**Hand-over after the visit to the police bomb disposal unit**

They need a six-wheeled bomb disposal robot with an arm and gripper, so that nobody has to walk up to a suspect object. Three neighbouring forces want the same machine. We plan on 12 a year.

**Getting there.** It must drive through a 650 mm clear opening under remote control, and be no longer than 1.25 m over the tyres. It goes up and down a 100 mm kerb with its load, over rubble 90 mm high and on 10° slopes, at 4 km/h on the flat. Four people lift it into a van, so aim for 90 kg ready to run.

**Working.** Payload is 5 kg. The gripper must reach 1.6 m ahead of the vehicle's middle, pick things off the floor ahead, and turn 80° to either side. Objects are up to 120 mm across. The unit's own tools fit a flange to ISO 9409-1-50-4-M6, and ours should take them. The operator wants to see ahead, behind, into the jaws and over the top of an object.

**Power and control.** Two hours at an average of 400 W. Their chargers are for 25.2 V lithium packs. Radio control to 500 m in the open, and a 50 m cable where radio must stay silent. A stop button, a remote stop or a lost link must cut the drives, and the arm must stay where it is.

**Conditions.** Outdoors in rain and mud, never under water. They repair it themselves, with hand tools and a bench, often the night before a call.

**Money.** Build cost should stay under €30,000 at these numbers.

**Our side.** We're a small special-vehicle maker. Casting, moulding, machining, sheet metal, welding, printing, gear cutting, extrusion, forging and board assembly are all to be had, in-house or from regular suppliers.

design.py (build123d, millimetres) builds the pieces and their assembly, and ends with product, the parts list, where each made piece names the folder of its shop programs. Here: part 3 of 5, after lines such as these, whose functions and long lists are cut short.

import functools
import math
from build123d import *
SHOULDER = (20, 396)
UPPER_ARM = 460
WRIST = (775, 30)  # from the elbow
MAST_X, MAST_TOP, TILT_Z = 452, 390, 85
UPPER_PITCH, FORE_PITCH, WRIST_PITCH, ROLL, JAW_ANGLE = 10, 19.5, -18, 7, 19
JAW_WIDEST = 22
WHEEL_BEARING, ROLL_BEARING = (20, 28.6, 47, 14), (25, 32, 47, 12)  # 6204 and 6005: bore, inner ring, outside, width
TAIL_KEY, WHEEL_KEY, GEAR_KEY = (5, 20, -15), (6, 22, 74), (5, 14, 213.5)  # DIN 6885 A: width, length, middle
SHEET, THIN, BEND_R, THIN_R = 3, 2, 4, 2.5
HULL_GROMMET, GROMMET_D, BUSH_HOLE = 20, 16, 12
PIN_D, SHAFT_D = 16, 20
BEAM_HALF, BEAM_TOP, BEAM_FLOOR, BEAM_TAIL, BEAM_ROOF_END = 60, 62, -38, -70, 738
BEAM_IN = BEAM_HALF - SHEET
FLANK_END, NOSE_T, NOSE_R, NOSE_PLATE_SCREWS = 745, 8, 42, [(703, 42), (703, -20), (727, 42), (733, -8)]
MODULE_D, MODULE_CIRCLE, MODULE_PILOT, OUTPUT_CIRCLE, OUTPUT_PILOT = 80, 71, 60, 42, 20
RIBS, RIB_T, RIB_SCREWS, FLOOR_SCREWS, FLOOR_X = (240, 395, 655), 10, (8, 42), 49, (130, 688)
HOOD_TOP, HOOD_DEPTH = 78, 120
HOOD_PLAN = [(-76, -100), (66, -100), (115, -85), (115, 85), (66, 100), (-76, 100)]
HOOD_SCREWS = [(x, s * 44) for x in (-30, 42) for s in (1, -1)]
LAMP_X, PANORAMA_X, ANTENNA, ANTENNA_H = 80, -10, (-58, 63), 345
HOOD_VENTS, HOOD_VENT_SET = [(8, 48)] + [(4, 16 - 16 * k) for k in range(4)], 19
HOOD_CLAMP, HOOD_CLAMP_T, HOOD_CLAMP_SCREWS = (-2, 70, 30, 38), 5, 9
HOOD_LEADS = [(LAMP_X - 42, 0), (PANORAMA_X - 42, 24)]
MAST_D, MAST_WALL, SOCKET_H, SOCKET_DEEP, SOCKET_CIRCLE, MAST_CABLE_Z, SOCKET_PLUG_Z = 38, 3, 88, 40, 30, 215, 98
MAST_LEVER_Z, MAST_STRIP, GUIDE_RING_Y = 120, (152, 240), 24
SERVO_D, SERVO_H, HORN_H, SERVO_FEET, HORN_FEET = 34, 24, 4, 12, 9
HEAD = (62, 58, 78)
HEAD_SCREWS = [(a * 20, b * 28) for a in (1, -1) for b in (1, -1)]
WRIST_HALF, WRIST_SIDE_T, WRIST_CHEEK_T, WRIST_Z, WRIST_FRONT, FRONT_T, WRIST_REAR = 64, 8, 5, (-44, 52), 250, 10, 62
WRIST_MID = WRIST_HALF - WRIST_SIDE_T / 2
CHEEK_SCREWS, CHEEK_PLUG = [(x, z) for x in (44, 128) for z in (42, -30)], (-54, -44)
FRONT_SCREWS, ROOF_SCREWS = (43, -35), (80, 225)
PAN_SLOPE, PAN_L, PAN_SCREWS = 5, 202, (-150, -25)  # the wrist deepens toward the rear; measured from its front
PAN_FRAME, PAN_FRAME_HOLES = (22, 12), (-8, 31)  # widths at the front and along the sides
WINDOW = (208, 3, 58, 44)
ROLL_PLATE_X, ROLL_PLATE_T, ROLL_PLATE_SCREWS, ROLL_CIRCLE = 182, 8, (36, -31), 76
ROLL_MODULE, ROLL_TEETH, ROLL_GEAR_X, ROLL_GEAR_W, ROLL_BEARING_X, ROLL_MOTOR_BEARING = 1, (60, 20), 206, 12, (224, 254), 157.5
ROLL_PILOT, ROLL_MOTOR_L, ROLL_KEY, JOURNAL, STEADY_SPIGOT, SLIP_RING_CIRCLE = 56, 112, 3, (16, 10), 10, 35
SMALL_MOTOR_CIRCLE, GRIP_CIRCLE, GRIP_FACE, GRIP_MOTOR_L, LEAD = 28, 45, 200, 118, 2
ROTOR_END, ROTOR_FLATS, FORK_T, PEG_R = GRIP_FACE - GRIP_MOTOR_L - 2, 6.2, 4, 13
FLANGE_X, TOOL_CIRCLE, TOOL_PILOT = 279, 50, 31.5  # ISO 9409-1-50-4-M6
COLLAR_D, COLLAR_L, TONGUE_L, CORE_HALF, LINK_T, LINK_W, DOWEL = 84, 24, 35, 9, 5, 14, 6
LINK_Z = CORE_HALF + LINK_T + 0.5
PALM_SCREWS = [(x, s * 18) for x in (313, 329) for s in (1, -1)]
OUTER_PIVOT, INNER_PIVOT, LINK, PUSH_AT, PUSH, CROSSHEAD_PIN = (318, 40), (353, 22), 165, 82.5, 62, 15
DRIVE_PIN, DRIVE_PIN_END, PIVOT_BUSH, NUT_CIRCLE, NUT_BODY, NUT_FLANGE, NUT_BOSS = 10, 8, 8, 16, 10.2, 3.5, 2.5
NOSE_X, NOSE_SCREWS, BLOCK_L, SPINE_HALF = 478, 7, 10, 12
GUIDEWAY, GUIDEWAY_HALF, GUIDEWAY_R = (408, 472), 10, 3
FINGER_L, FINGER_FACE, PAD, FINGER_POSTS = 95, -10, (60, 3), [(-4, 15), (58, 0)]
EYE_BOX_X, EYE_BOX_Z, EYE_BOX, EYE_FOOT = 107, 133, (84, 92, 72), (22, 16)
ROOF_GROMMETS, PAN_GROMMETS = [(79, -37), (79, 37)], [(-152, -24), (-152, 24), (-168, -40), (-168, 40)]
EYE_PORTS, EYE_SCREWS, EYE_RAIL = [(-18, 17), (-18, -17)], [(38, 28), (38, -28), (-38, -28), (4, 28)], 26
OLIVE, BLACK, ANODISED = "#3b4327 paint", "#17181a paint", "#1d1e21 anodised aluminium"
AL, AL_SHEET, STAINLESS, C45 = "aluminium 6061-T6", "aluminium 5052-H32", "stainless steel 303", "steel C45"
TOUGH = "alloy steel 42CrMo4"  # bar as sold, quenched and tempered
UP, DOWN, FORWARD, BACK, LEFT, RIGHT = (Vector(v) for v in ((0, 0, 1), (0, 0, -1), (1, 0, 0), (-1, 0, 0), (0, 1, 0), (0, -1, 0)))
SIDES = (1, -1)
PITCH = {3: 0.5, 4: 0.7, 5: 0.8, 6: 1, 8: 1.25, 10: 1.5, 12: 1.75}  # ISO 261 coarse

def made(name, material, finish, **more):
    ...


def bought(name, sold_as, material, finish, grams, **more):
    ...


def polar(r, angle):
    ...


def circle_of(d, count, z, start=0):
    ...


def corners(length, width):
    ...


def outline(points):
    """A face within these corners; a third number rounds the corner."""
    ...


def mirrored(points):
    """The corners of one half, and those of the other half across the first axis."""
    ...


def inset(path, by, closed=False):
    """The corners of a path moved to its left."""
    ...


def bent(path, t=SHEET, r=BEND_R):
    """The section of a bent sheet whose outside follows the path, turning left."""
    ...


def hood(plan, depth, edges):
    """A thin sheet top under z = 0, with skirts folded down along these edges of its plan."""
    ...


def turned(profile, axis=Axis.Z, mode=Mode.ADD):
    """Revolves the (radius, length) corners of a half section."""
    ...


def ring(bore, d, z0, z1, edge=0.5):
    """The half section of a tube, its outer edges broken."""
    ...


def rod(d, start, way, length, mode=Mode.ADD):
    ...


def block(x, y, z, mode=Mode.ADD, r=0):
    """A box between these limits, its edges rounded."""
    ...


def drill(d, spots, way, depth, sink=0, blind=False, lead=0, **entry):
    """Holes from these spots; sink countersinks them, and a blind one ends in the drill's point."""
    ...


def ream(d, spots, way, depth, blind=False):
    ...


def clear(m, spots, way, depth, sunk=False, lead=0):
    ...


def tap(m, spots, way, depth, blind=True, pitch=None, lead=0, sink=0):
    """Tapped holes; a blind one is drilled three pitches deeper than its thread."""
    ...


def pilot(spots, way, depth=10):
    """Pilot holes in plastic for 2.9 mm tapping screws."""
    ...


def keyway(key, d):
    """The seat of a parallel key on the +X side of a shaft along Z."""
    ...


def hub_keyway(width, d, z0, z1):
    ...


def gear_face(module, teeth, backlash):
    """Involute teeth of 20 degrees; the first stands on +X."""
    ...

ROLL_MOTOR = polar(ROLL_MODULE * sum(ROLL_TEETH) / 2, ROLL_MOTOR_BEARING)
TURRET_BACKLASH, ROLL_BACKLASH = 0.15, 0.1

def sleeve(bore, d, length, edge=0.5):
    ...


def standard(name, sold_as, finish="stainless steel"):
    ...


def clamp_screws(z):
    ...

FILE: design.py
@made("Elbow housing", AL_SHEET, OLIVE)
def make_elbow_housing():
    low = HOOD_TOP - HOOD_DEPTH
    with BuildPart() as housing:
        hood(HOOD_PLAN, HOOD_DEPTH, (0, 1, 3, 4, 5))
        extrude(Plane.XZ * outline([(-25, 25 - HOOD_TOP, 25), (25, 25 - HOOD_TOP, 25), (25, low - HOOD_TOP - 1), (-25, low - HOOD_TOP - 1)]), 101, both=True, mode=Mode.SUBTRACT)
        block((-77, -73), (-96, 96), (-HOOD_DEPTH - 1, -84), Mode.SUBTRACT)
        extrude(Plane.XZ * outline([(-73, -84), (-73, -HOOD_DEPTH - 1), (-40, -HOOD_DEPTH - 1)]), 101, both=True, mode=Mode.SUBTRACT)
        clear(4, [(x, y, 0) for x, y in HOOD_SCREWS], DOWN, THIN)
        clear(6, [(LAMP_X, 0, 0), (PANORAMA_X, 0, 0)], DOWN, THIN)
        clear(12, [(ANTENNA[0], s * ANTENNA[1], 0) for s in SIDES], DOWN, THIN)
        drill(GROMMET_D, [(x, y, 0) for x, y in HOOD_LEADS], DOWN, THIN)
        clear(5, clamp_screws(0), DOWN, THIN)
        for s in SIDES:  # vents in the slanted skirts
            back, front = (Vector(x, -s * y) for x, y in HOOD_PLAN[1:3])
            along = (front - back).normalized()
            for d, z in HOOD_VENTS:
                drill(d, [back + along * HOOD_VENT_SET + UP * (z - HOOD_TOP)], UP.cross(along) * -s, THIN)
    return housing.part


@made("Hood clamp", AL, ANODISED)
def make_hood_clamp():  # for the lead of a second tool
    with BuildPart() as clamp:
        with BuildSketch():
            with Locations(HOOD_CLAMP[:2]):
                RectangleRounded(*HOOD_CLAMP[2:], 3)
        extrude(amount=HOOD_CLAMP_T)
        clear(5, clamp_screws(HOOD_CLAMP_T), DOWN, HOOD_CLAMP_T)
    return clamp.part


LAMP = "work lamp 10 to 30 V, 18 W, with six LEDs, 100 x 62, on a foot"
LAMP_HEAD = Plane((2, 0, 46), x_dir=LEFT, z_dir=Vector(math.cos(math.radians(10)), 0, math.sin(math.radians(10))))


@bought("Lamp", LAMP, "aluminium", BLACK, 250)
def make_lamp():
    with BuildPart() as lamp:
        block((-16, 16), (-26, 26), (0, 6), r=2)
        rod(20, (0, 0, 5), UP, 16)
        with BuildSketch(LAMP_HEAD):
            RectangleRounded(100, 62, 12)
        extrude(amount=22)
        with BuildSketch(LAMP_HEAD):
            RectangleRounded(84, 52, 10)
        extrude(amount=-8)
        with BuildSketch(LAMP_HEAD):
            with GridLocations(10, 0, 8, 1):
                Rectangle(3, 46)
        extrude(amount=-22)
        with BuildSketch(LAMP_HEAD.offset(22)):
            RectangleRounded(82, 46, 8)
        extrude(amount=-10, mode=Mode.SUBTRACT)
        tap(6, [(0, 0, 0)], UP, 11)
    return lamp.part


@bought("Lamp reflector", LAMP, "plastic", "#c9b79a plastic", 20)
def make_lamp_reflector():
    with BuildPart() as reflector:
        with BuildSketch(LAMP_HEAD.offset(12)):
            RectangleRounded(82, 46, 8)
        extrude(amount=7)
        with Locations(LAMP_HEAD.offset(19)):
            with GridLocations(25, 21, 3, 2):
                Cone(4, 9.5, 5, align=(Align.CENTER, Align.CENTER, Align.MAX), mode=Mode.SUBTRACT)
        with Locations(LAMP_HEAD.offset(14)):
            with GridLocations(25, 21, 3, 2):
                Sphere(1.9)
    return reflector.part


@bought("Lamp glass", LAMP, "polycarbonate", "clear", 9)
def make_lamp_glass():
    with BuildPart() as glass:
        with BuildSketch(LAMP_HEAD.offset(19)):
            RectangleRounded(82, 46, 8)
        extrude(amount=2)
    return glass.part


@bought("Panoramic camera", "360 degree mirror camera on a ball foot, 12 V 3 W", "aluminium and glass", "#2e3324 paint", 240)
def make_panoramic_camera():
    with BuildPart() as camera:
        turned([(0, 0), (23, 0), (23, 11), (15, 15), (15, 24), (0, 24)])
        body = [(0, -6), (17, -6), (17, 6), (25, 12), (25, 52, 4), (21, 60), (6, 60), (4, 70), (23, 72), (23, 92, 2), (0, 92)]
        add(Pos(0, 0, 18) * Rot(0, -FORE_PITCH, 0) * Solid.revolve(Plane.XZ * outline(body), 360, Axis.Z))
        tap(6, [(0, 0, 0)], UP, 11)
    return camera.part


AERIAL = "fibreglass antenna 2.4 GHz, 6 dBi, 345 long, on a 50 ohm bulkhead socket"


@bought("Antenna base", AERIAL, "brass", "nickel", 35, threads=[{"male": True, "d": 12, "pitch": 1.75, "from": (0, 0, -10), "to": (0, 0, 0)}])
def make_antenna_base():
    with BuildPart() as base:
        turned([(0, -10), (6, -10), (6, 0), (10, 0), (10, 4), (7, 5), (7, 12), (5, 14), (5, 24), (0, 24)])
    return base.part


@bought("Antenna", AERIAL, "fibreglass", "#121214 plastic", 60)
def make_antenna():
    with BuildPart() as whip:
        turned([(0, 24), (8.5, 24, 1.5), (8.5, 100), (7.5, 104), (7.5, ANTENNA_H, 2), (0, ANTENNA_H)])
    return whip.part


# ================================================================ mast and camera head
MAST_FOOT = BEAM_TOP + SOCKET_H - SOCKET_DEEP
MAST_CROSS = (BEAM_TOP + SOCKET_H - 16, MAST_TOP - 14)
SERVO = "round bus servo 34 mm, 12 V, 1.5 N m, 45 deg/s, with gearbox, absolute encoder and slip ring"


@made("Mast socket", AL, OLIVE)
def make_mast_socket():
    r = MAST_D / 2 + 0.1
    with BuildPart() as socket:
        turned([(10, 0), (22, 0), (22, SOCKET_H - 1), (21, SOCKET_H), (r + 0.5, SOCKET_H), (r, SOCKET_H - 0.5), (r, SOCKET_H - SOCKET_DEEP), (10, SOCKET_H - SOCKET_DEEP)])
        tap(4, circle_of(SOCKET_CIRCLE, 4, 0, 45), UP, 11)
        for s in SIDES:
            clear(3, [(s * 22, 0, MAST_CROSS[0] - BEAM_TOP)], BACK * s, 4)
        tap(3, [(22, 0, SOCKET_PLUG_Z - BEAM_TOP)], BACK, 13, blind=False)  # drain
        tap(4, [(0, -22, MAST_LEVER_Z - BEAM_TOP)], LEFT, 4, blind=False)
    return socket.part

@made("Mast tube", AL, OLIVE)
def make_mast_tube():
    r = MAST_D / 2
    with BuildPart() as tube:
        with BuildSketch():
            Circle(r)
            Circle(r - MAST_WALL, mode=Mode.SUBTRACT)
        extrude(amount=MAST_TOP - 2 - MAST_FOOT)
        for s in SIDES:
            tap(3, [(s * r, 0, MAST_CROSS[0] - MAST_FOOT)], BACK * s, 4, blind=False)
            clear(3, [(s * r, 0, MAST_CROSS[1] - MAST_FOOT)], BACK * s, 4)
        drill(BUSH_HOLE, [(-r, 0, MAST_CABLE_Z - MAST_FOOT)], FORWARD, 6)
    return tube.part


@bought("Mast lever", "lever screw M4 x 6, lever 28 long", "stainless steel", "blackened steel", 9, threads=[{"male": True, "d": 4, "pitch": PITCH[4], "from": (0, 0, 0), "to": (0, 0, 6)}])
def make_mast_lever():  # its tip takes the mast's play out of the socket
    tip = Vector(27, 0, 19)
    with BuildPart() as lever:
        turned([(0, 0), (1.6, 0), (2, 0.4), (2, 6), (5, 6), (5, 14, 1.5), (0, 14)])
        rod(5, UP * 10, tip - UP * 10, (tip - UP * 10).length)
        with Locations(tip):
            Sphere(3.5)
    return lever.part


@made("Mast strip", "PA12", "#1a1a1c plastic")
def make_mast_strip():  # the head's leads are tied to it
    low, top = MAST_STRIP
    with BuildPart() as strip:
        block((-5, 5), (MAST_D / 2 - 3, MAST_D / 2 + 8), (low, top), r=1.5)
        rod(MAST_D, (0, 0, low), UP, top - low, Mode.SUBTRACT)
        for z in (low + 14, top - 14):
            block((-5, 5), (MAST_D / 2 + 3, MAST_D / 2 + 5), (z - 3, z + 3), Mode.SUBTRACT)
    return strip.part


@made("Mast plug", AL, ANODISED)
def make_mast_plug():
    r = MAST_D / 2 - MAST_WALL - 0.15
    with BuildPart() as plug:
        turned([(5, 0), (MAST_D / 2, 0), (MAST_D / 2, -2), (r, -2), (r, -21), (r - 1, -22), (12.5, -22), (12.5, -6), (5, -6)])
        clear(3, [(0, s * HORN_FEET, 0) for s in SIDES], DOWN, 6)
        for s in SIDES:
            tap(3, [(s * r, 0, MAST_CROSS[1] - MAST_TOP)], BACK * s, 4, blind=False)
    return plug.part


@bought("Head servo", SERVO, "aluminium", BLACK, 62)
def make_head_servo():
    with BuildPart() as case:
        turned([(8.1, HORN_H + 0.3), (SERVO_D / 2, HORN_H + 0.3), (SERVO_D / 2, HORN_H + SERVO_H), (0, HORN_H + SERVO_H), (0, HORN_H + 10.1), (8.1, HORN_H + 10.1)])
        tap(3, [(s * SERVO_FEET, 0, HORN_H + SERVO_H) for s in SIDES], DOWN, 7)
    return case.part


@bought("Head servo horn", SERVO, "aluminium", "aluminium", 10)
def make_head_servo_horn():
    with BuildPart() as horn:
        turned([(0, 0), (13, 0), (13, HORN_H), (7, HORN_H), (7, HORN_H + 1), (8, HORN_H + 1), (8, HORN_H + 10), (0, HORN_H + 10)])
        tap(3, [(0, s * HORN_FEET, 0) for s in SIDES], UP, HORN_H, blind=False)
    return horn.part


TILT_FACE = -HEAD[1] / 2
TILT_BACK = TILT_FACE - HORN_H - SERVO_H
BRACKET_TOP, BRACKET_OUT = HORN_H + SERVO_H + 6, TILT_BACK - 12


@made("Head bracket", "PA12", OLIVE)
def make_head_bracket():
    inner, back = TILT_FACE - HORN_H - 1, HORN_H + SERVO_H
    with BuildPart() as bracket:
        extrude(Plane.XY.offset(1) * outline([(22, 22, 22), (-22, 22, 22), (-22, BRACKET_OUT, 3), (22, BRACKET_OUT, 3)]), BRACKET_TOP - 1, dir=UP)
        extrude(Plane.XY.offset(BRACKET_TOP) * outline([(22, inner, 3), (-22, inner, 3), (-22, BRACKET_OUT, 3), (22, BRACKET_OUT, 3)]), TILT_Z + 23 - BRACKET_TOP, dir=UP)
        fillet(bracket.edges().group_by(Axis.Z)[-1], 2.5)
        rod(SERVO_D + 0.6, (0, 0, 0), UP, back, Mode.SUBTRACT)
        rod(SERVO_D + 0.6, (0, inner, TILT_Z), RIGHT, inner - TILT_BACK, Mode.SUBTRACT)
        block((-6, 6), (TILT_BACK, 0), (8, 26), Mode.SUBTRACT)  # cable way
        block((-6, 6), (TILT_BACK, inner - 3), (8, TILT_Z), Mode.SUBTRACT)
        clear(3, [(s * SERVO_FEET, 0, BRACKET_TOP) for s in SIDES], DOWN, 6)
        clear(3, [(s * SERVO_FEET, BRACKET_OUT, TILT_Z) for s in SIDES], LEFT, 12)
    return bracket.part


@made("Head shell", "PA12", "#1a1a1c plastic")
def make_head_shell():
    (length, width, height), front = HEAD, HEAD[0] / 2 - THIN
    with BuildPart() as shell:
        with BuildSketch(Plane.YZ.offset(front)):
            RectangleRounded(width, height, 3)
        extrude(amount=THIN - length)
        with BuildSketch(Plane.YZ.offset(front)):
            RectangleRounded(width - 6, height - 6, 2)
            with Locations(*[(y * 1.15, z * 1.15) for y, z in HEAD_SCREWS]):
                Rectangle(14, 16, mode=Mode.SUBTRACT)
        extrude(amount=THIN + 3 - length, mode=Mode.SUBTRACT)
        pilot([(front, y, z) for y, z in HEAD_SCREWS], BACK)
        clear(3, [(s * HORN_FEET, TILT_FACE, 0) for s in SIDES], LEFT, 3)
        drill(7, [(0, TILT_FACE, 0)], LEFT, 3)
        clear(3, [(-length / 2, 0, s * 13) for s in SIDES], FORWARD, 3)
    return shell.part


@made("Head window", "acrylic", "#15161a plastic")
def make_head_window():  # smoked
    with BuildPart() as window:
        with BuildSketch(Plane.YZ):
            RectangleRounded(HEAD[1], HEAD[2], 3)
        extrude(amount=THIN)
        clear(3, [(0, y, z) for y, z in HEAD_SCREWS], FORWARD, THIN)
    return window.part


@bought("Zoom camera", "zoom block camera 10x, 1080p, 12 V 3 W", "plastic and glass", "#2b2d31 plastic", 110)
def make_zoom_camera():
    with BuildPart() as camera:
        block((0, 40), (-18, 18), (-20, 20), r=2)
        rod(30, (39, 0, 0), FORWARD, 15)
        tap(3, [(0, 0, s * 13) for s in SIDES], FORWARD, 7)
    return camera.part


# ================================================================ wrist (origin on the pitch axis)
WRIST_DRIVE = "joint module 80 mm, brushless motor 24 V 3 A with CAN driver, high-torque strain wave reducer size 20, 160:1, 52 N m, crossed roller output bearing, 0.6 N m spring brake, absolute encoder on the output"
ROLL_DRIVE = "planetary gear motor 36 mm, 24 V 1 A, 100:1, 30 rpm, 3.5 N m, with 0.1 N m spring brake, multi-turn absolute SSI encoder 5 V and keyed shaft 8 mm"
GRIP_DRIVE = "planetary gear motor 36 mm, 24 V 2.5 A, 33:1, 180 rpm, 1.6 N m, with 0.05 N m spring brake, multi-turn absolute SSI encoder 5 V, thrust bearing, flange and lead screw Tr8 x 2"
SLIP_RING = "capsule slip ring 22 mm with flange, 12 ways of 2 A, keyed plugs"
WRIST_IN = WRIST_HALF - WRIST_SIDE_T
UNDERSIDE = Plane((WRIST_FRONT, 0, WRIST_Z[0]), x_dir=FORWARD.rotate(Axis.Y, -PAN_SLOPE), z_dir=UP.rotate(Axis.Y, -PAN_SLOPE))
PAN_BACK, MODULE_HALF = UNDERSIDE.from_local_coords((-PAN_L, 0, -THIN)).X, BEAM_IN - NOSE_T


@bought("Wrist motor", WRIST_DRIVE, "aluminium and steel", BLACK, 1300)
def make_wrist_motor():  # Z points to its output
    r, half = MODULE_D / 2, MODULE_HALF
    with BuildPart() as case:
        back = [(0, 2.5 - half), (PIN_D / 2 + 2.05, 2.5 - half), (PIN_D / 2 + 2.05, -half)]  # the idler's bush reaches into it
        turned(back + ring(0, MODULE_D, -half, half)[1:-1] + [(MODULE_PILOT / 2, half), (MODULE_PILOT / 2, BEAM_IN - 0.5), (MODULE_PILOT / 2 - 0.5, BEAM_IN), (26.1, BEAM_IN), (26.1, half - 9), (0, half - 9)])
        block((r - 2, r + 6), (-7, 7), (-18, 18))  # keyed sockets
        for s in SIDES:
            tap(4, circle_of(MODULE_CIRCLE, 8, s * half, 22.5), DOWN * s, 10)
    return case.part


@bought("Wrist motor output", WRIST_DRIVE, "steel", "steel", 250)
def make_wrist_motor_output():
    r, end = OUTPUT_PILOT / 2 - 0.02, WRIST_HALF + WRIST_CHEEK_T - 1
    with BuildPart() as output:
        turned([(0, MODULE_HALF - 8.9), (26, MODULE_HALF - 8.9), (26, WRIST_HALF), (r, WRIST_HALF), (r, end - 0.6), (r - 0.6, end), (0, end)])
        tap(5, circle_of(OUTPUT_CIRCLE, 8, WRIST_HALF), DOWN, 10)
    return output.part


def about_wrist(d, y, start=0):
    return [(a, y, b) for a, b, _ in circle_of(d, 8, 0, start)]


def nose_plate(side):
    """It lies inside a flank and is screwed to an end of the wrist motor; the origin is on the wrist axis."""
    y, (wx, wz) = side * NOSE_T / 2, WRIST
    tail = [(FLANK_END + 2, BEAM_TOP - 10), (FLOOR_X[1] + 5, BEAM_TOP - 10, 5), (FLOOR_X[1] + 5, BEAM_FLOOR + 4, 5), (FLANK_END + 2, BEAM_FLOOR + 24, 4)]
    with BuildPart() as plate:
        with BuildSketch(Plane.XZ):
            Circle(NOSE_R)
            with Locations((-wx, -wz)):
                add(outline(tail))
        extrude(amount=NOSE_T / 2, both=True)
        if side > 0:
            ream(PIN_D + 4, [(0, y, 0)], RIGHT, NOSE_T)
        else:
            drill(MODULE_PILOT + 0.2, [(0, y, 0)], LEFT, NOSE_T)
        clear(4, about_wrist(MODULE_CIRCLE, y, 22.5), RIGHT * side, NOSE_T, sunk=True)
        tap(5, [(x - wx, y, z - wz) for x, z in NOSE_PLATE_SCREWS], RIGHT * side, NOSE_T, blind=False)
    return plate.part


@made("Left nose plate", AL, OLIVE)
def make_left_nose_plate():
    return nose_plate(1)


@made("Right nose plate", AL, OLIVE)
def make_right_nose_plate():
    return nose_plate(-1)


@made("Wrist shaft", STAINLESS, "stainless steel")
def make_wrist_shaft():  # the left cheek's journal; it centres itself in its bush before its screw is drawn up
    r, collar, end = PIN_D / 2 - 0.02, BEAM_IN + 2 - WRIST_HALF, MODULE_HALF - 1 - WRIST_HALF
    with BuildPart() as journal:
        turned([(0, end), (r - 0.8, end), (r, end + 0.8), (r, collar), (12.5, collar), (13, collar + 0.5), (13, -0.5), (12.5, 0), (0, 0)])
        tap(6, [(0, 0, 0)], DOWN, 10)
    return journal.part


@standard("Wrist washer", "ISO7089 M6", "blackened steel")
def make_wrist_washer():
    return sleeve(6.4, 12, 1.6, 0.1)


def wrist_cheek(side):
    y = side * WRIST_CHEEK_T / 2
    with BuildPart() as cheek:
        with BuildSketch(Plane.XZ):
            add(outline([(165, -40, 3), (165, 63, 3), (-40, 66, 4), (-94, -2, 4), (-58, -56, 4)]))
            with Locations((145, 10)):
                Circle(4.5, mode=Mode.SUBTRACT)
        extrude(amount=WRIST_CHEEK_T / 2, both=True)
        clear(5, [(x, y, z) for x, z in CHEEK_SCREWS], RIGHT * side, WRIST_CHEEK_T, sunk=True)
        if side > 0:
            drill(7, [(0, y, 0)], RIGHT, WRIST_CHEEK_T)
        else:  # it is screwed to the wrist motor's output, which also holds the wrist sideways
            ream(OUTPUT_PILOT, [(0, y, 0)], LEFT, WRIST_CHEEK_T)
            clear(5, about_wrist(OUTPUT_CIRCLE, y), LEFT, WRIST_CHEEK_T, sunk=True)
        tap(4, [(CHEEK_PLUG[0], y, CHEEK_PLUG[1])], RIGHT * side, WRIST_CHEEK_T, blind=False)
    return cheek.part


@made("Left wrist cheek", AL, OLIVE)
def make_left_wrist_cheek():
    return wrist_cheek(1)


@made("Right wrist cheek", AL, OLIVE)
def make_right_wrist_cheek():
    return wrist_cheek(-1)


@made("Wrist side", AL, "#23251d paint")
def make_wrist_side():
    (low, top), y, (wx, wz, wl, wh) = WRIST_Z, WRIST_SIDE_T / 2, WINDOW
    heel = UNDERSIDE.from_local_coords((-PAN_L - 4, 0, 0))
    with BuildPart() as side:
        with BuildSketch(Plane.XZ):
            add(outline([(WRIST_FRONT, low), (WRIST_FRONT, top), (34, top, 5), (34, -37, 4), (heel.X, heel.Z, 4)]))
            Circle(NOSE_R + 3, mode=Mode.SUBTRACT)
            with Locations((wx, wz)):
                RectangleRounded(wl, wh, 4, mode=Mode.SUBTRACT)
            with Locations((105, 5)):
                RectangleRounded(60, 48, 10, mode=Mode.SUBTRACT)
        extrude(amount=y, both=True)
        tap(5, [(x, y, z) for x, z in CHEEK_SCREWS], RIGHT, WRIST_SIDE_T, blind=False)
        clear(4, [(ROLL_PLATE_X + ROLL_PLATE_T / 2, y, z) for z in ROLL_PLATE_SCREWS], RIGHT, WRIST_SIDE_T)
        tap(4, [(WRIST_FRONT, 0, z) for z in FRONT_SCREWS], BACK, 12)
        tap(4, [(x, 0, top) for x in ROOF_SCREWS], DOWN, 10)
        tap(4, [UNDERSIDE.from_local_coords((x, 0, 0)) for x in PAN_SCREWS], UNDERSIDE.z_dir, 10)
    return side.part


@made("Wrist window", "acrylic", "clear")
def make_wrist_window():
    with BuildPart() as window:
        with BuildSketch(Plane.XZ):
            RectangleRounded(WINDOW[2] - 0.3, WINDOW[3] - 0.3, 4)
        extrude(amount=SHEET / 2, both=True)
    return window.part


def about_roll(d, x, count=4, start=45):
    return [(x, a, b) for a, b, _ in circle_of(d, count, 0, start)]


@made("Wrist front", AL, OLIVE)
def make_wrist_front():
    low, top = WRIST_Z[0] - THIN, WRIST_Z[1] + THIN
    with BuildPart() as plate:
        with BuildSketch(Plane.YZ):
            half = [(WRIST_HALF + 7, low, 5), (WRIST_HALF + 7, low + 16, 4), (WRIST_HALF + 1, low + 22, 4), (WRIST_HALF + 1, top, 3)]
            add(outline(half + [(-p[0], *p[1:]) for p in reversed(half)]))
        extrude(amount=FRONT_T)
        drill(ROLL_PILOT, [(0, 0, 0)], FORWARD, FRONT_T, bore=True)  # this seat and the next, cut in one set-up, fix the roll gears' centres
        drill(STEADY_SPIGOT, [(0, *ROLL_MOTOR)], FORWARD, FRONT_T, bore=True)
        clear(4, [(FRONT_T, s * WRIST_MID, z) for s in SIDES for z in FRONT_SCREWS], BACK, FRONT_T, sunk=True)
        tap(5, about_roll(ROLL_CIRCLE, FRONT_T, 8, 0), BACK, FRONT_T, blind=False)
    return plate.part


def roll_motor_screws(x):
    return [(x, ROLL_MOTOR[0] + a, ROLL_MOTOR[1] + b) for a, b, _ in circle_of(SMALL_MOTOR_CIRCLE, 4, 0, ROLL_MOTOR_BEARING + 45)]


@made("Roll motor plate", AL, "aluminium")
def make_roll_motor_plate():  # it takes its place from the pinion before its screws are drawn up
    with BuildPart() as plate:
        with BuildSketch(Plane.YZ):
            with Locations((0, sum(WRIST_Z) / 2)):
                RectangleRounded(2 * WRIST_IN, WRIST_Z[1] - WRIST_Z[0] - 2, 2)
            Circle(20, mode=Mode.SUBTRACT)
            with Locations(ROLL_MOTOR):
                Circle(11.1, mode=Mode.SUBTRACT)
        extrude(amount=ROLL_PLATE_T)
        clear(3, roll_motor_screws(ROLL_PLATE_T), BACK, ROLL_PLATE_T)
        for s in SIDES:
            tap(4, [(ROLL_PLATE_T / 2, s * WRIST_IN, z) for z in ROLL_PLATE_SCREWS], RIGHT * s, 9)
    return plate.part


@made("Wrist roof", AL_SHEET, OLIVE)
def make_wrist_roof():
    with BuildPart() as roof:
        extrude(outline(mirrored([(WRIST_FRONT - 0.5, WRIST_HALF - 0.3, 1), (WRIST_REAR - 16, WRIST_HALF - 0.3, 2)])), THIN)
        clear(4, [(x, s * WRIST_MID, THIN) for x in ROOF_SCREWS for s in SIDES], DOWN, THIN)
        clear(3, [(EYE_BOX_X + a, b, THIN) for a, b in corners(2 * EYE_FOOT[0], 2 * EYE_FOOT[1])], DOWN, THIN)
        drill(GROMMET_D, [(x, y, THIN) for x, y in ROOF_GROMMETS], DOWN, THIN)
    return roof.part


def slip_ring_screws(x):
    return about_roll(SLIP_RING_CIRCLE, x, 3, 90)


@made("Wrist pan", AL_SHEET, "#2b2d22 paint")
def make_wrist_pan():  # its rear wall stands square to the roll axis
    local = lambda p: UNDERSIDE.to_local_coords(Vector(p))
    top, inward = local((PAN_BACK, 0, WRIST_Z[1] - 0.5)), local((1, 0, 0)) - local((0, 0, 0))
    with BuildPart() as pan:
        extrude(Plane.XZ * bent([(top.X, top.Z), (-PAN_L, -THIN), (-0.5, -THIN)], THIN, THIN_R), WRIST_IN - 0.5, both=True)
        block((10 - PAN_L, -0.5), (0.3 - WRIST_HALF, WRIST_HALF - 0.3), (-THIN, 0))
        clear(4, [(x, s * WRIST_MID, 0) for x in PAN_SCREWS for s in SIDES], DOWN, THIN)
        drill(GROMMET_D, [(x, y, 0) for x, y in PAN_GROMMETS], DOWN, THIN)
        drill(22.5, [local((PAN_BACK, 0, 0))], inward, THIN)
        drill(2.3, [local(p) for p in slip_ring_screws(PAN_BACK)], inward, THIN)
    return pan.part


@made("Pan frame", AL_SHEET, "#23251d paint")
def make_pan_frame():  # a skid under the pan's edges
    (front, side), half, (x, y) = PAN_FRAME, WRIST_HALF - 0.3, PAN_FRAME_HOLES
    with BuildPart() as frame:
        with BuildSketch():
            add(outline(mirrored([(-0.5, half, 2), (10 - PAN_L, half, 3), (10 - PAN_L, half - side, 3), (-front, half - side, 3)])))
        extrude(amount=-SHEET)
        clear(4, [(a, s * WRIST_MID, 0) for a in PAN_SCREWS for s in SIDES], DOWN, SHEET)
        drill(5, [(x, s * y, 0) for s in SIDES], DOWN, SHEET)
    return frame.part


EYE_PLAN = [(-EYE_BOX[1] / 2, -EYE_BOX[2] / 2, 2), (EYE_BOX[1] / 2, -EYE_BOX[2] / 2, 2), (EYE_BOX[1] / 2, EYE_BOX[2] / 2, 2), (22 - EYE_BOX[1] / 2, EYE_BOX[2] / 2, 2), (-EYE_BOX[1] / 2, EYE_BOX[2] / 2 - 16, 2)]


@made("Wrist camera shell", "PA12", OLIVE)
def make_wrist_camera_shell():
    (length, width, height), foot = EYE_BOX, WRIST_Z[1] + THIN - EYE_BOX_Z
    with BuildPart() as shell:
        extrude(Plane.YZ * outline(EYE_PLAN), length / 2, both=True)
        block((-EYE_FOOT[0] - 8, EYE_FOOT[0] + 8), (-EYE_FOOT[1] - 10, EYE_FOOT[1] + 10), (foot, 1 - height / 2))
        block((-length / 2 - 14, 1 - length / 2), (-30, 38), (-30, 22), r=4)
        with BuildSketch(Plane.YZ.offset(length / 2)):
            add(outline([(*p, 1) for p in inset(EYE_PLAN, 3, closed=True)]))
            with Locations(*[(y * 1.08, z * 1.1) for y, z in EYE_SCREWS]):
                Rectangle(14, 14, mode=Mode.SUBTRACT)
            with Locations((width / 2, 0)):
                Rectangle(20, 12, mode=Mode.SUBTRACT)
        extrude(amount=3 - length, mode=Mode.SUBTRACT)
        block((-EYE_FOOT[0] + 6, EYE_FOOT[0] - 6), (-EYE_FOOT[1] - 6, EYE_FOOT[1] + 6), (foot, 4 - height / 2), Mode.SUBTRACT)
        block((-length / 2 - 11, 4 - length / 2), (-26, 33), (-24, 18), Mode.SUBTRACT)
        pilot([(length / 2, y, z) for y, z in EYE_SCREWS], BACK)
        pilot([(a, b, foot) for a, b in corners(2 * EYE_FOOT[0], 2 * EYE_FOOT[1])], UP)
        pilot([(s * EYE_RAIL - 8, width / 2, 0) for s in SIDES], RIGHT, 8)
        drill(8, [(-length / 2 - 14, y, 0) for y in (-14, 22)], FORWARD, 3)
    return shell.part


@made("Wrist camera face", "PA12", "#1a1a1c plastic")
def make_wrist_camera_face():
    with BuildPart() as face:
        extrude(Plane.YZ * outline(EYE_PLAN), SHEET, dir=FORWARD)
        for y, z in EYE_PORTS:
            rod(24, (-16, y, z), FORWARD, 17)
        drill(19.2, [(SHEET, y, z) for y, z in EYE_PORTS], BACK, 19)
        clear(3, [(SHEET, y, z) for y, z in EYE_SCREWS], BACK, SHEET)
        block((SHEET - 1, SHEET), (2, 32), (-22, 20), Mode.SUBTRACT)
    return face.part


def port():
    with BuildPart() as part:
        turned([(0, -26), (9.5, -26), (9.5, 0), (11.5, 0), (11.5, 1.5), (7, 1.5), (5, -1.5), (0, -0.5)])
    return part.part


@bought("Gripper camera", "flush bullet camera 19 mm, 1080p, 12 V 1 W", "aluminium and glass", "#6b6450 anodised aluminium", 24)
def make_gripper_camera():
    return port()


@bought("Gripper light", "flush LED spot lamp 19 mm, 12 V 2 W", "aluminium and glass", "#6b6450 anodised aluminium", 20)
def make_gripper_light():
    return port()


@made("Camera rail", "PA12", "#1a1a1c plastic")
def make_camera_rail():
    with BuildPart() as rail:
        extrude(Plane.YZ * outline([(-6, 0), (6, 0), (6, 4), (9, 7, 0.8), (6, 11), (-6, 11), (-9, 7, 0.8), (-6, 4)]), EYE_RAIL + 10, both=True)
        clear(3, [(s * EYE_RAIL, 0, 11) for s in SIDES], DOWN, 11)
        drill(6.5, [(s * EYE_RAIL, 0, 11) for s in SIDES], DOWN, 8)
    return rail.part


# ================================================================ roll unit (Z along the roll axis, measured from the wrist axis)
ROLL_FACE = WRIST_FRONT + FRONT_T
ROLL_END = ROLL_BEARING_X[1] + ROLL_BEARING[3]


@made("Roll housing", AL, OLIVE)
def make_roll_housing():
    r, barrel, seat = ROLL_BEARING[2] / 2, ROLL_PILOT / 2 - 0.02, ROLL_BEARING_X[0] - 0.15  # the outer rings keep this end play
    with BuildPart() as housing:
        turned([(20, seat - 3), (barrel - 0.7, seat - 3), (barrel, seat - 2.3), (barrel, ROLL_FACE), (45, ROLL_FACE), (45, ROLL_END - 0.5), (44.5, ROLL_END), (r + 0.6, ROLL_END), (r, ROLL_END - 0.6), (r, seat), (20, seat)])
        clear(5, circle_of(ROLL_CIRCLE, 8, ROLL_END), DOWN, ROLL_END - ROLL_FACE)
    return housing.part


@made("Bearing spacer", STAINLESS, "stainless steel")
def make_bearing_spacer():  # between the inner rings
    return sleeve(ROLL_BEARING[0] + 0.1, 31, ROLL_BEARING_X[1] - ROLL_BEARING_X[0] - ROLL_BEARING[3], 0.3)


@made("Bearing retainer", AL_SHEET, OLIVE)
def make_bearing_retainer():
    with BuildPart() as retainer:
        with BuildSketch():
            Circle(44)
            Circle(20, mode=Mode.SUBTRACT)
        extrude(amount=SHEET)
        clear(5, circle_of(ROLL_CIRCLE, 8, SHEET), DOWN, SHEET)
    return retainer.part


@made("Roll spindle", STAINLESS, "stainless steel")
def make_roll_spindle():
    r, clip = ROLL_BEARING[0] / 2 + 0.005, ROLL_GEAR_X - 0.1
    with BuildPart() as spindle:
        tail = [(5, GRIP_FACE + 2), (r - 0.7, GRIP_FACE + 2), (r, GRIP_FACE + 2.7), (r, clip - 1.3), (11.95, clip - 1.3), (11.95, clip), (r, clip)]
        turned(tail + [(r, ROLL_END), (15.5, ROLL_END), (15.5, ROLL_END + 4), (31.5, ROLL_END + 4), (31.5, FLANGE_X - 0.5), (31, FLANGE_X), (TOOL_PILOT / 2 + 0.5, FLANGE_X), (TOOL_PILOT / 2, FLANGE_X - 0.5), (TOOL_PILOT / 2, FLANGE_X - 4), (5, FLANGE_X - 4)])
        keyway(GEAR_KEY, ROLL_BEARING[0])
        tap(6, circle_of(TOOL_CIRCLE, 4, FLANGE_X, 45), DOWN, FLANGE_X - ROLL_END - 4, blind=False)
        ream(6, [(0, TOOL_CIRCLE / 2, FLANGE_X)], DOWN, FLANGE_X - ROLL_END - 4)
    return spindle.part


@made("Roll gear", C45, "blackened steel")
def make_roll_gear():
    with BuildPart() as gear:
        extrude(Plane.XY.offset(ROLL_GEAR_X) * gear_face(ROLL_MODULE, ROLL_TEETH[0], ROLL_BACKLASH), ROLL_GEAR_W)
        turned([(18.5, GRIP_FACE), (26.5, GRIP_FACE), (26.5, ROLL_GEAR_X + 1), (15.7, ROLL_GEAR_X + 1), (15.7, ROLL_BEARING_X[0]), (0, ROLL_BEARING_X[0]), (0, ROLL_GEAR_X), (18.5, ROLL_GEAR_X)])
        rod(ROLL_BEARING[0] + 0.03, (0, 0, GRIP_FACE), UP, 30, Mode.SUBTRACT)
        hub_keyway(GEAR_KEY[0], ROLL_BEARING[0], ROLL_GEAR_X, ROLL_BEARING_X[0])
        tap(3, circle_of(GRIP_CIRCLE, 4, GRIP_FACE, 45), UP, 8)
    return gear.part


PINION_TEETH_X, PINION_HUB_X = (ROLL_GEAR_X - 1, ROLL_GEAR_X + ROLL_GEAR_W + 1), (ROLL_PLATE_X + 2.5, ROLL_GEAR_X - 2)


@made("Roll pinion", C45, "blackened steel")
def make_roll_pinion():  # keyed on the motor's shaft; its journal takes the tooth force
    (first, last), (back, front), r = PINION_TEETH_X, PINION_HUB_X, JOURNAL[0] / 2 - 0.02
    end = last + JOURNAL[1]
    with BuildPart() as pinion:
        extrude(Plane.XY.offset(first) * gear_face(ROLL_MODULE, ROLL_TEETH[1], ROLL_BACKLASH), last - first)
        turned([(0, back), (r - 0.5, back), (r, back + 0.5), (r, end - 0.6), (r - 0.6, end), (0, end)])
        turned([(0, back), (4.5, back), (4, back + 0.5), (4, front), (5.75, front + 1), (5.75, end), (0, end)], mode=Mode.SUBTRACT)
        hub_keyway(ROLL_KEY, 8, back, front + 1)
    return pinion.part


@made("Pinion steady", "phosphor bronze", "bronze")
def make_pinion_steady():  # pressed into the wrist's front
    seat, start, end = STEADY_SPIGOT / 2 + 0.02, PINION_TEETH_X[1] + 0.5, ROLL_FACE - 0.5
    with BuildPart() as steady:
        turned([(0, start), (10.5, start), (11, start + 0.5), (11, WRIST_FRONT), (seat, WRIST_FRONT), (seat, end - 0.5), (seat - 0.5, end), (0, end)])
        drill(JOURNAL[0] + 0.03, [(0, 0, start)], UP, JOURNAL[1] + 1.5, sink=JOURNAL[0] + 1, ream=True)
        drill(JOURNAL[0] - 0.5, [(0, 0, start)], UP, JOURNAL[1] + 2, blind=True)
    return steady.part


def small_motor(length):
    turned([(0, -length), (16, -length), (17, 1 - length), (17, -46), (18, -46), (18, 0), (4.1, 0), (4.1, -15), (0, -15)])


@bought("Roll motor", ROLL_DRIVE, "steel", "nickel", 470)
def make_roll_motor():
    with BuildPart() as motor:
        small_motor(ROLL_MOTOR_L)
        rod(12.2, (0, 0, -15), UP, 5, Mode.SUBTRACT)
        turned(ring(8.2, 22, 0, 2, 0.3))
        tap(3, circle_of(SMALL_MOTOR_CIRCLE, 4, 0, 45), DOWN, 7)
    return motor.part


@bought("Roll motor shaft", ROLL_DRIVE, "steel", "steel", 20)
def make_roll_motor_shaft():
    with BuildPart() as output:
        turned([(0, -14.9), (6, -14.9), (6, -10.1), (3.99, -10.1), (3.99, 19.5), (3.5, 20), (0, 20)])
        block((2, 5.1), (0.01 - ROLL_KEY / 2, ROLL_KEY / 2 - 0.01), (4, 18))  # key
    return output.part


@bought("Grip motor", GRIP_DRIVE, "steel", "nickel", 490)
def make_grip_motor():
    with BuildPart() as motor:
        small_motor(GRIP_MOTOR_L)
        rod(14, (0, 0, -GRIP_MOTOR_L), UP, 12, Mode.SUBTRACT)  # socket, and room for the slack of the slip ring's leads
        tap(3, [(0, PEG_R, -GRIP_MOTOR_L)], UP, 5)
        turned(ring(30, 36.95, -1, 2, 0.4))  # centres it in the roll gear
        turned(ring(30, 53, -4, 0))
        clear(3, circle_of(GRIP_CIRCLE, 4, 0, 45), DOWN, 4)
    return motor.part


@bought("Slip ring", SLIP_RING, "plastic and brass", "black plastic", 18)
def make_slip_ring():
    with BuildPart() as stator:
        turned([(0, -2.4), (22, -2.4), (22, 0), (11, 0), (11, 25.5), (10.5, 26), (4, 26), (4, 8), (0, 8)])
        clear(3, circle_of(SLIP_RING_CIRCLE, 3, 0, 90), DOWN, 2.4)
    return stator.part


@bought("Slip ring rotor", SLIP_RING, "plastic and brass", "black plastic", 4)
def make_slip_ring_rotor():
    end = ROTOR_END - PAN_BACK
    with BuildPart() as rotor:
        turned(ring(4.5, 7.9, 8.1, end))
        for s in SIDES:
            block((-4, 4), sorted((s * ROTOR_FLATS / 2, s * 4)), (end - FORK_T, end), Mode.SUBTRACT)
    return rotor.part


@made("Rotor fork", "PA12", "#1a1a1c plastic")
def make_rotor_fork():  # a peg on the grip motor takes it round, and floats in its slot: the rotor bears torque only
    with BuildPart() as fork:
        with BuildSketch():
            add(outline([(-7, -7, 6), (7, -7, 6), (5, PEG_R + 3.5, 1), (-5, PEG_R + 3.5, 1)]))
            with Locations((0, PEG_R + 2)):
                SlotOverall(11, 3.4, rotation=90, mode=Mode.SUBTRACT)
        extrude(amount=-FORK_T)
        with BuildSketch():
            Circle(4.05)
            Rectangle(9, ROTOR_FLATS + 0.2, mode=Mode.INTERSECT)
        extrude(amount=-FORK_T, mode=Mode.SUBTRACT)
    return fork.part


SCREW_END = NOSE_X - 6 - GRIP_FACE


@bought("Grip lead screw", GRIP_DRIVE, "stainless steel", "stainless steel", 90, threads=[{"male": True, "d": 8, "pitch": LEAD, "from": (0, 0, 190), "to": (0, 0, SCREW_END)}])
def make_grip_lead_screw():
    with BuildPart() as screw:
        turned([(0, -14.9), (4, -14.9), (4, SCREW_END), (2.47, SCREW_END), (2.47, SCREW_END + 12), (2, SCREW_END + 12.5), (0, SCREW_END + 12.5)])
    return screw.part


# ================================================================ gripper (X along the roll axis, jaws opening along Y)
def crosshead_x(angle):
    run, out = polar(PUSH_AT, angle)
    return OUTER_PIVOT[0] + run + math.sqrt(PUSH ** 2 - (OUTER_PIVOT[1] + out - CROSSHEAD_PIN) ** 2)


CROSSHEAD, CROSSHEAD_SLOT, CHANNEL = (18, 44, 27), (8, 5.4), (GUIDEWAY_HALF + 0.1, CORE_HALF - 0.2)
STOP_X = crosshead_x(JAW_WIDEST) - CROSSHEAD[0] / 2 - NUT_FLANGE - NUT_BOSS - BLOCK_L / 2


@made("Collar", AL, OLIVE)
def make_collar():
    r, pilot_r, front = COLLAR_D / 2, TOOL_PILOT / 2 - 0.02, COLLAR_L + TONGUE_L
    with BuildPart() as collar:
        turned([(4.25, -3.5), (pilot_r - 0.5, -3.5), (pilot_r, -3), (pilot_r, 0), (r - 1, 0), (r, 1), (r, COLLAR_L - 1.5), (r - 1.5, COLLAR_L), (28, COLLAR_L), (28, front - 1), (27, front), (4.25, front)], Axis.X)
        for s in SIDES:
            block((COLLAR_L, front), (-30, 30), sorted((s * CORE_HALF, s * 30)), Mode.SUBTRACT)
        clear(6, about_roll(TOOL_CIRCLE, COLLAR_L), BACK, COLLAR_L)
        drill(11, about_roll(TOOL_CIRCLE, COLLAR_L), BACK, 7, flat=True)
        tap(5, [(x - FLANGE_X, y, CORE_HALF) for x, y in PALM_SCREWS], DOWN, 2 * CORE_HALF, blind=False)
    return collar.part


@made("Palm plate", AL, OLIVE)
def make_palm_plate():
    root = FLANGE_X + COLLAR_L + 0.5
    with BuildPart() as palm:
        extrude(outline(mirrored([(NOSE_X + 5, SPINE_HALF, 3), (385, SPINE_HALF, 12), (INNER_PIVOT[0] + 9, 30, 10), (OUTER_PIVOT[0] + 6, OUTER_PIVOT[1] + 10, 9), (root, OUTER_PIVOT[1] + 8, 8)])), LINK_T)
        with BuildSketch():  # milled edges, on which the crosshead slides
            with Locations(*[(sum(GUIDEWAY) / 2, s * (GUIDEWAY_HALF + 5)) for s in SIDES]):
                RectangleRounded(GUIDEWAY[1] - GUIDEWAY[0], 10, GUIDEWAY_R)
        extrude(amount=LINK_T, mode=Mode.SUBTRACT)
        ream(PIVOT_BUSH, [(x, s * y, LINK_T) for x, y in (OUTER_PIVOT, INNER_PIVOT) for s in SIDES], DOWN, LINK_T)
        clear(5, [(x, y, LINK_T) for x, y in PALM_SCREWS], DOWN, LINK_T)
        clear(3, [(x, s * NOSE_SCREWS, LINK_T) for x in (STOP_X, NOSE_X) for s in SIDES], DOWN, LINK_T, sunk=True)
    return palm.part


def palm_block(bore):
    with BuildPart() as part:
        Box(BLOCK_L, 2 * SPINE_HALF, 2 * CORE_HALF)
        drill(bore, [(BLOCK_L / 2, 0, 0)], BACK, BLOCK_L)
        tap(3, [(0, s * NOSE_SCREWS, CORE_HALF) for s in SIDES], DOWN, 2 * CORE_HALF, blind=False)
    return part.part


@made("Nose block", "phosphor bronze", "#3d362a blackened bronze")
def make_nose_block():
    return palm_block(5.1)


@made("Stop block", AL, OLIVE)
def make_stop_block():  # the nut meets it with the jaws wide open, well short of the push links' dead centre
    return palm_block(8.5)


@bought("Lead nut", "flanged bronze nut Tr8 x 2, flange 22 with flats 17, four holes on 16", "bronze", "bronze", 12, threads=[{"male": False, "d": 8, "pitch": LEAD, "from": (0, 0, -NUT_FLANGE - NUT_BOSS), "to": (0, 0, 10)}])
def make_lead_nut():
    r, back = NUT_BODY / 2, -NUT_FLANGE - NUT_BOSS
    with BuildPart() as nut:
        turned([(4, back), (r, back), (r, -NUT_FLANGE), (11, -NUT_FLANGE), (11, 0), (r, 0), (r, 9.5), (r - 0.5, 10), (4, 10)])
        for s in SIDES:
            block((-11, 11), sorted((s * 8.5, s * 11)), (-NUT_FLANGE, 0), Mode.SUBTRACT)
        clear(3, circle_of(NUT_CIRCLE, 4, 0, 45), DOWN, NUT_FLANGE)
    return nut.part


@made("Crosshead", "phosphor bronze", "#3d362a blackened bronze")
def make_crosshead():  # its channels straddle both palm plates, which so take what one jaw bears more than the other
    (length, width, height), (root, gap) = CROSSHEAD, CROSSHEAD_SLOT
    with BuildPart() as nut:
        Box(length, width, height)
        ream(DOWEL - 0.02, [(0, s * CROSSHEAD_PIN, height / 2) for s in SIDES], DOWN, height)
        for s in SIDES:
            block((-length, length), sorted((s * root, s * width)), (-gap / 2, gap / 2), Mode.SUBTRACT)
            block((-length, length), (-CHANNEL[0], CHANNEL[0]), sorted((s * CHANNEL[1], s * height)), Mode.SUBTRACT)
        drill(NUT_BODY + 0.1, [(-length / 2, 0, 0)], FORWARD, length)
        tap(3, about_roll(NUT_CIRCLE, -length / 2), FORWARD, 7.5)
    return nut.part


def link(length, width, slots, arch=0):
    """A flat link; an arched one is deepest in its middle, on the +Y side, where the drive pin sits."""
    r = width / 2
    with BuildPart() as part:
        with BuildSketch():
            if arch:
                add(outline([(-r, -r, r - 1), (length + r, -r, r - 1), (length + r, r - 1, r - 1), (length / 2, r + arch, 200), (-r, r - 1, r - 1)]))
            else:
                with Locations((length / 2, 0)):
                    SlotCenterToCenter(length, width)
            for middle, long in slots:
                with Locations((middle, 0)):
                    SlotOverall(long, 6, mode=Mode.SUBTRACT)
        extrude(amount=LINK_T)
        ream(DOWEL - 0.02, [(x, 0, LINK_T) for x in (0, length)], DOWN, LINK_T)
        if arch:
            ream(DRIVE_PIN_END, [(PUSH_AT, 0, LINK_T)], DOWN, LINK_T)
    return part.part

@made("Outer link", AL, OLIVE)
def make_outer_link():
    return link(LINK, LINK_W, [(PUSH_AT / 2, 52), ((PUSH_AT + LINK) / 2, 52)], arch=14)


@made("Inner link", AL, OLIVE)
def make_inner_link():
    return link(LINK, LINK_W, [(LINK / 3 - 5, 52), (2 * LINK / 3 + 5, 52)])


@made("Push link", "phosphor bronze", "#3d362a blackened bronze")
def make_push_link():
    with BuildPart() as part:
        with BuildSketch():
            big, small = DRIVE_PIN / 2 + 4, DOWEL / 2 + 3
            lean = 90 - math.degrees(math.asin((big - small) / PUSH))
            Circle(big)
            with Locations((PUSH, 0)):
                Circle(small)
            add(outline(mirrored([polar(big, lean), (PUSH + polar(small, lean)[0], polar(small, lean)[1])])))
        extrude(amount=LINK_T)
        ream(DRIVE_PIN + 0.03, [(0, 0, LINK_T)], DOWN, LINK_T)
        ream(DOWEL + 0.03, [(PUSH, 0, LINK_T)], DOWN, LINK_T)
    return part.part


@made("Drive pin", TOUGH, "zinc steel")
def make_drive_pin():  # its screws clamp both outer links on its shoulders
    r, seat, end = DRIVE_PIN / 2 - 0.02, DRIVE_PIN_END / 2 - 0.02, LINK_Z + LINK_T - 0.3
    with BuildPart() as pin:
        turned(mirrored([(0, end), (seat - 0.4, end), (seat, end - 0.4), (seat, LINK_Z), (r - 0.2, LINK_Z), (r, LINK_Z - 0.2)]))
        for s in SIDES:
            tap(5, [(0, 0, s * end)], DOWN * s, 10)
    return pin.part


JAW_SHUT = math.degrees(math.asin((PAD[1] - FINGER_FACE - INNER_PIVOT[1]) / LINK))
HEEL = (OUTER_PIVOT[0] - INNER_PIVOT[0], OUTER_PIVOT[1] - INNER_PIVOT[1])


@made("Finger", AL, OLIVE)
def make_finger():
    with BuildPart() as finger:
        with BuildSketch():
            back = [(FINGER_L, FINGER_FACE + 8, 3.5), (56, 12, 60), (10, 24, 80), (HEEL[0] - 8, HEEL[1] + 8, 7), (HEEL[0] - 7, HEEL[1] - 5, 7), (-4, -7, 7)]
            add(outline([(16, FINGER_FACE, 10), (FINGER_L, FINGER_FACE, 1), *back]))
            add(outline([(14, -3, 3), (48, -3, 3), (48, 7, 3), (14, 16, 3)]), mode=Mode.SUBTRACT)
        extrude(amount=LINK_T)
        ream(PIVOT_BUSH, [(0, 0, LINK_T), (*HEEL, LINK_T)], DOWN, LINK_T)
        clear(4, [(x, y, LINK_T) for x, y in FINGER_POSTS], DOWN, LINK_T)
    return finger.part


@bought("Finger post", "round standoff M4 x 18, female-female, 8 across", "steel", "blackened steel", 5)
def make_finger_post():
    with BuildPart() as post:
        turned(ring(0, 8, -CORE_HALF, CORE_HALF, 0.3))
        tap(4, [(0, 0, CORE_HALF)], DOWN, 2 * CORE_HALF, blind=False)
    return post.part


@made("Finger pad", "rubber NBR", "black rubber")
def make_finger_pad():
    with BuildPart() as pad:
        block((FINGER_L - 1 - PAD[0], FINGER_L - 1), (FINGER_FACE - PAD[1], FINGER_FACE), (0, LINK_T))
    return pad.part


# ================================================================ where each copy stands, and the order of assembly
PLACES, BODIES, JOINS, ORDER, JOINTS, STOPS, LOOPS, COUPLES, DRIVES, CABLES = {}, {"middle": []}, [], [], [], [], [], [], [], []
SCREWS = {"cap": "ISO4762", "button": "ISO7380", "sunk": "ISO10642", "set": "ISO4026", "tapping": "TAPPING"}


def at(point, z=UP, x=None):
    return Location(Plane(point, x_dir=x, z_dir=z))


def point(frame, p=(0, 0, 0)):
    return tuple((frame * Pos(Vector(p))).position)


def heading(frame, way):
    return tuple(Vector(point(frame, way)) - frame.position)


def pitched(origin, angle):
    return Pos(origin[0], 0, origin[1]) * Rot(0, angle, 0)


CHASSIS = Rot(0, 0, -90)
ENDS = {"front": CHASSIS, "rear": CHASSIS * Rot(0, 0, 180)}
UPPER_IN_CHASSIS = pitched(SHOULDER, UPPER_PITCH)
FORE_IN_CHASSIS = UPPER_IN_CHASSIS * pitched((0, UPPER_ARM), FORE_PITCH - UPPER_PITCH)
UPPER, FORE = CHASSIS * UPPER_IN_CHASSIS, CHASSIS * FORE_IN_CHASSIS
HAND = FORE * pitched(WRIST, WRIST_PITCH - FORE_PITCH)
GRIPPER = HAND * Rot(ROLL, 0, 0)
PAN = FORE * Pos(MAST_X, 0, MAST_TOP)
TILT = PAN * Pos(0, 0, TILT_Z)
ALONG_ROLL = at((0, 0, 0), FORWARD, LEFT)
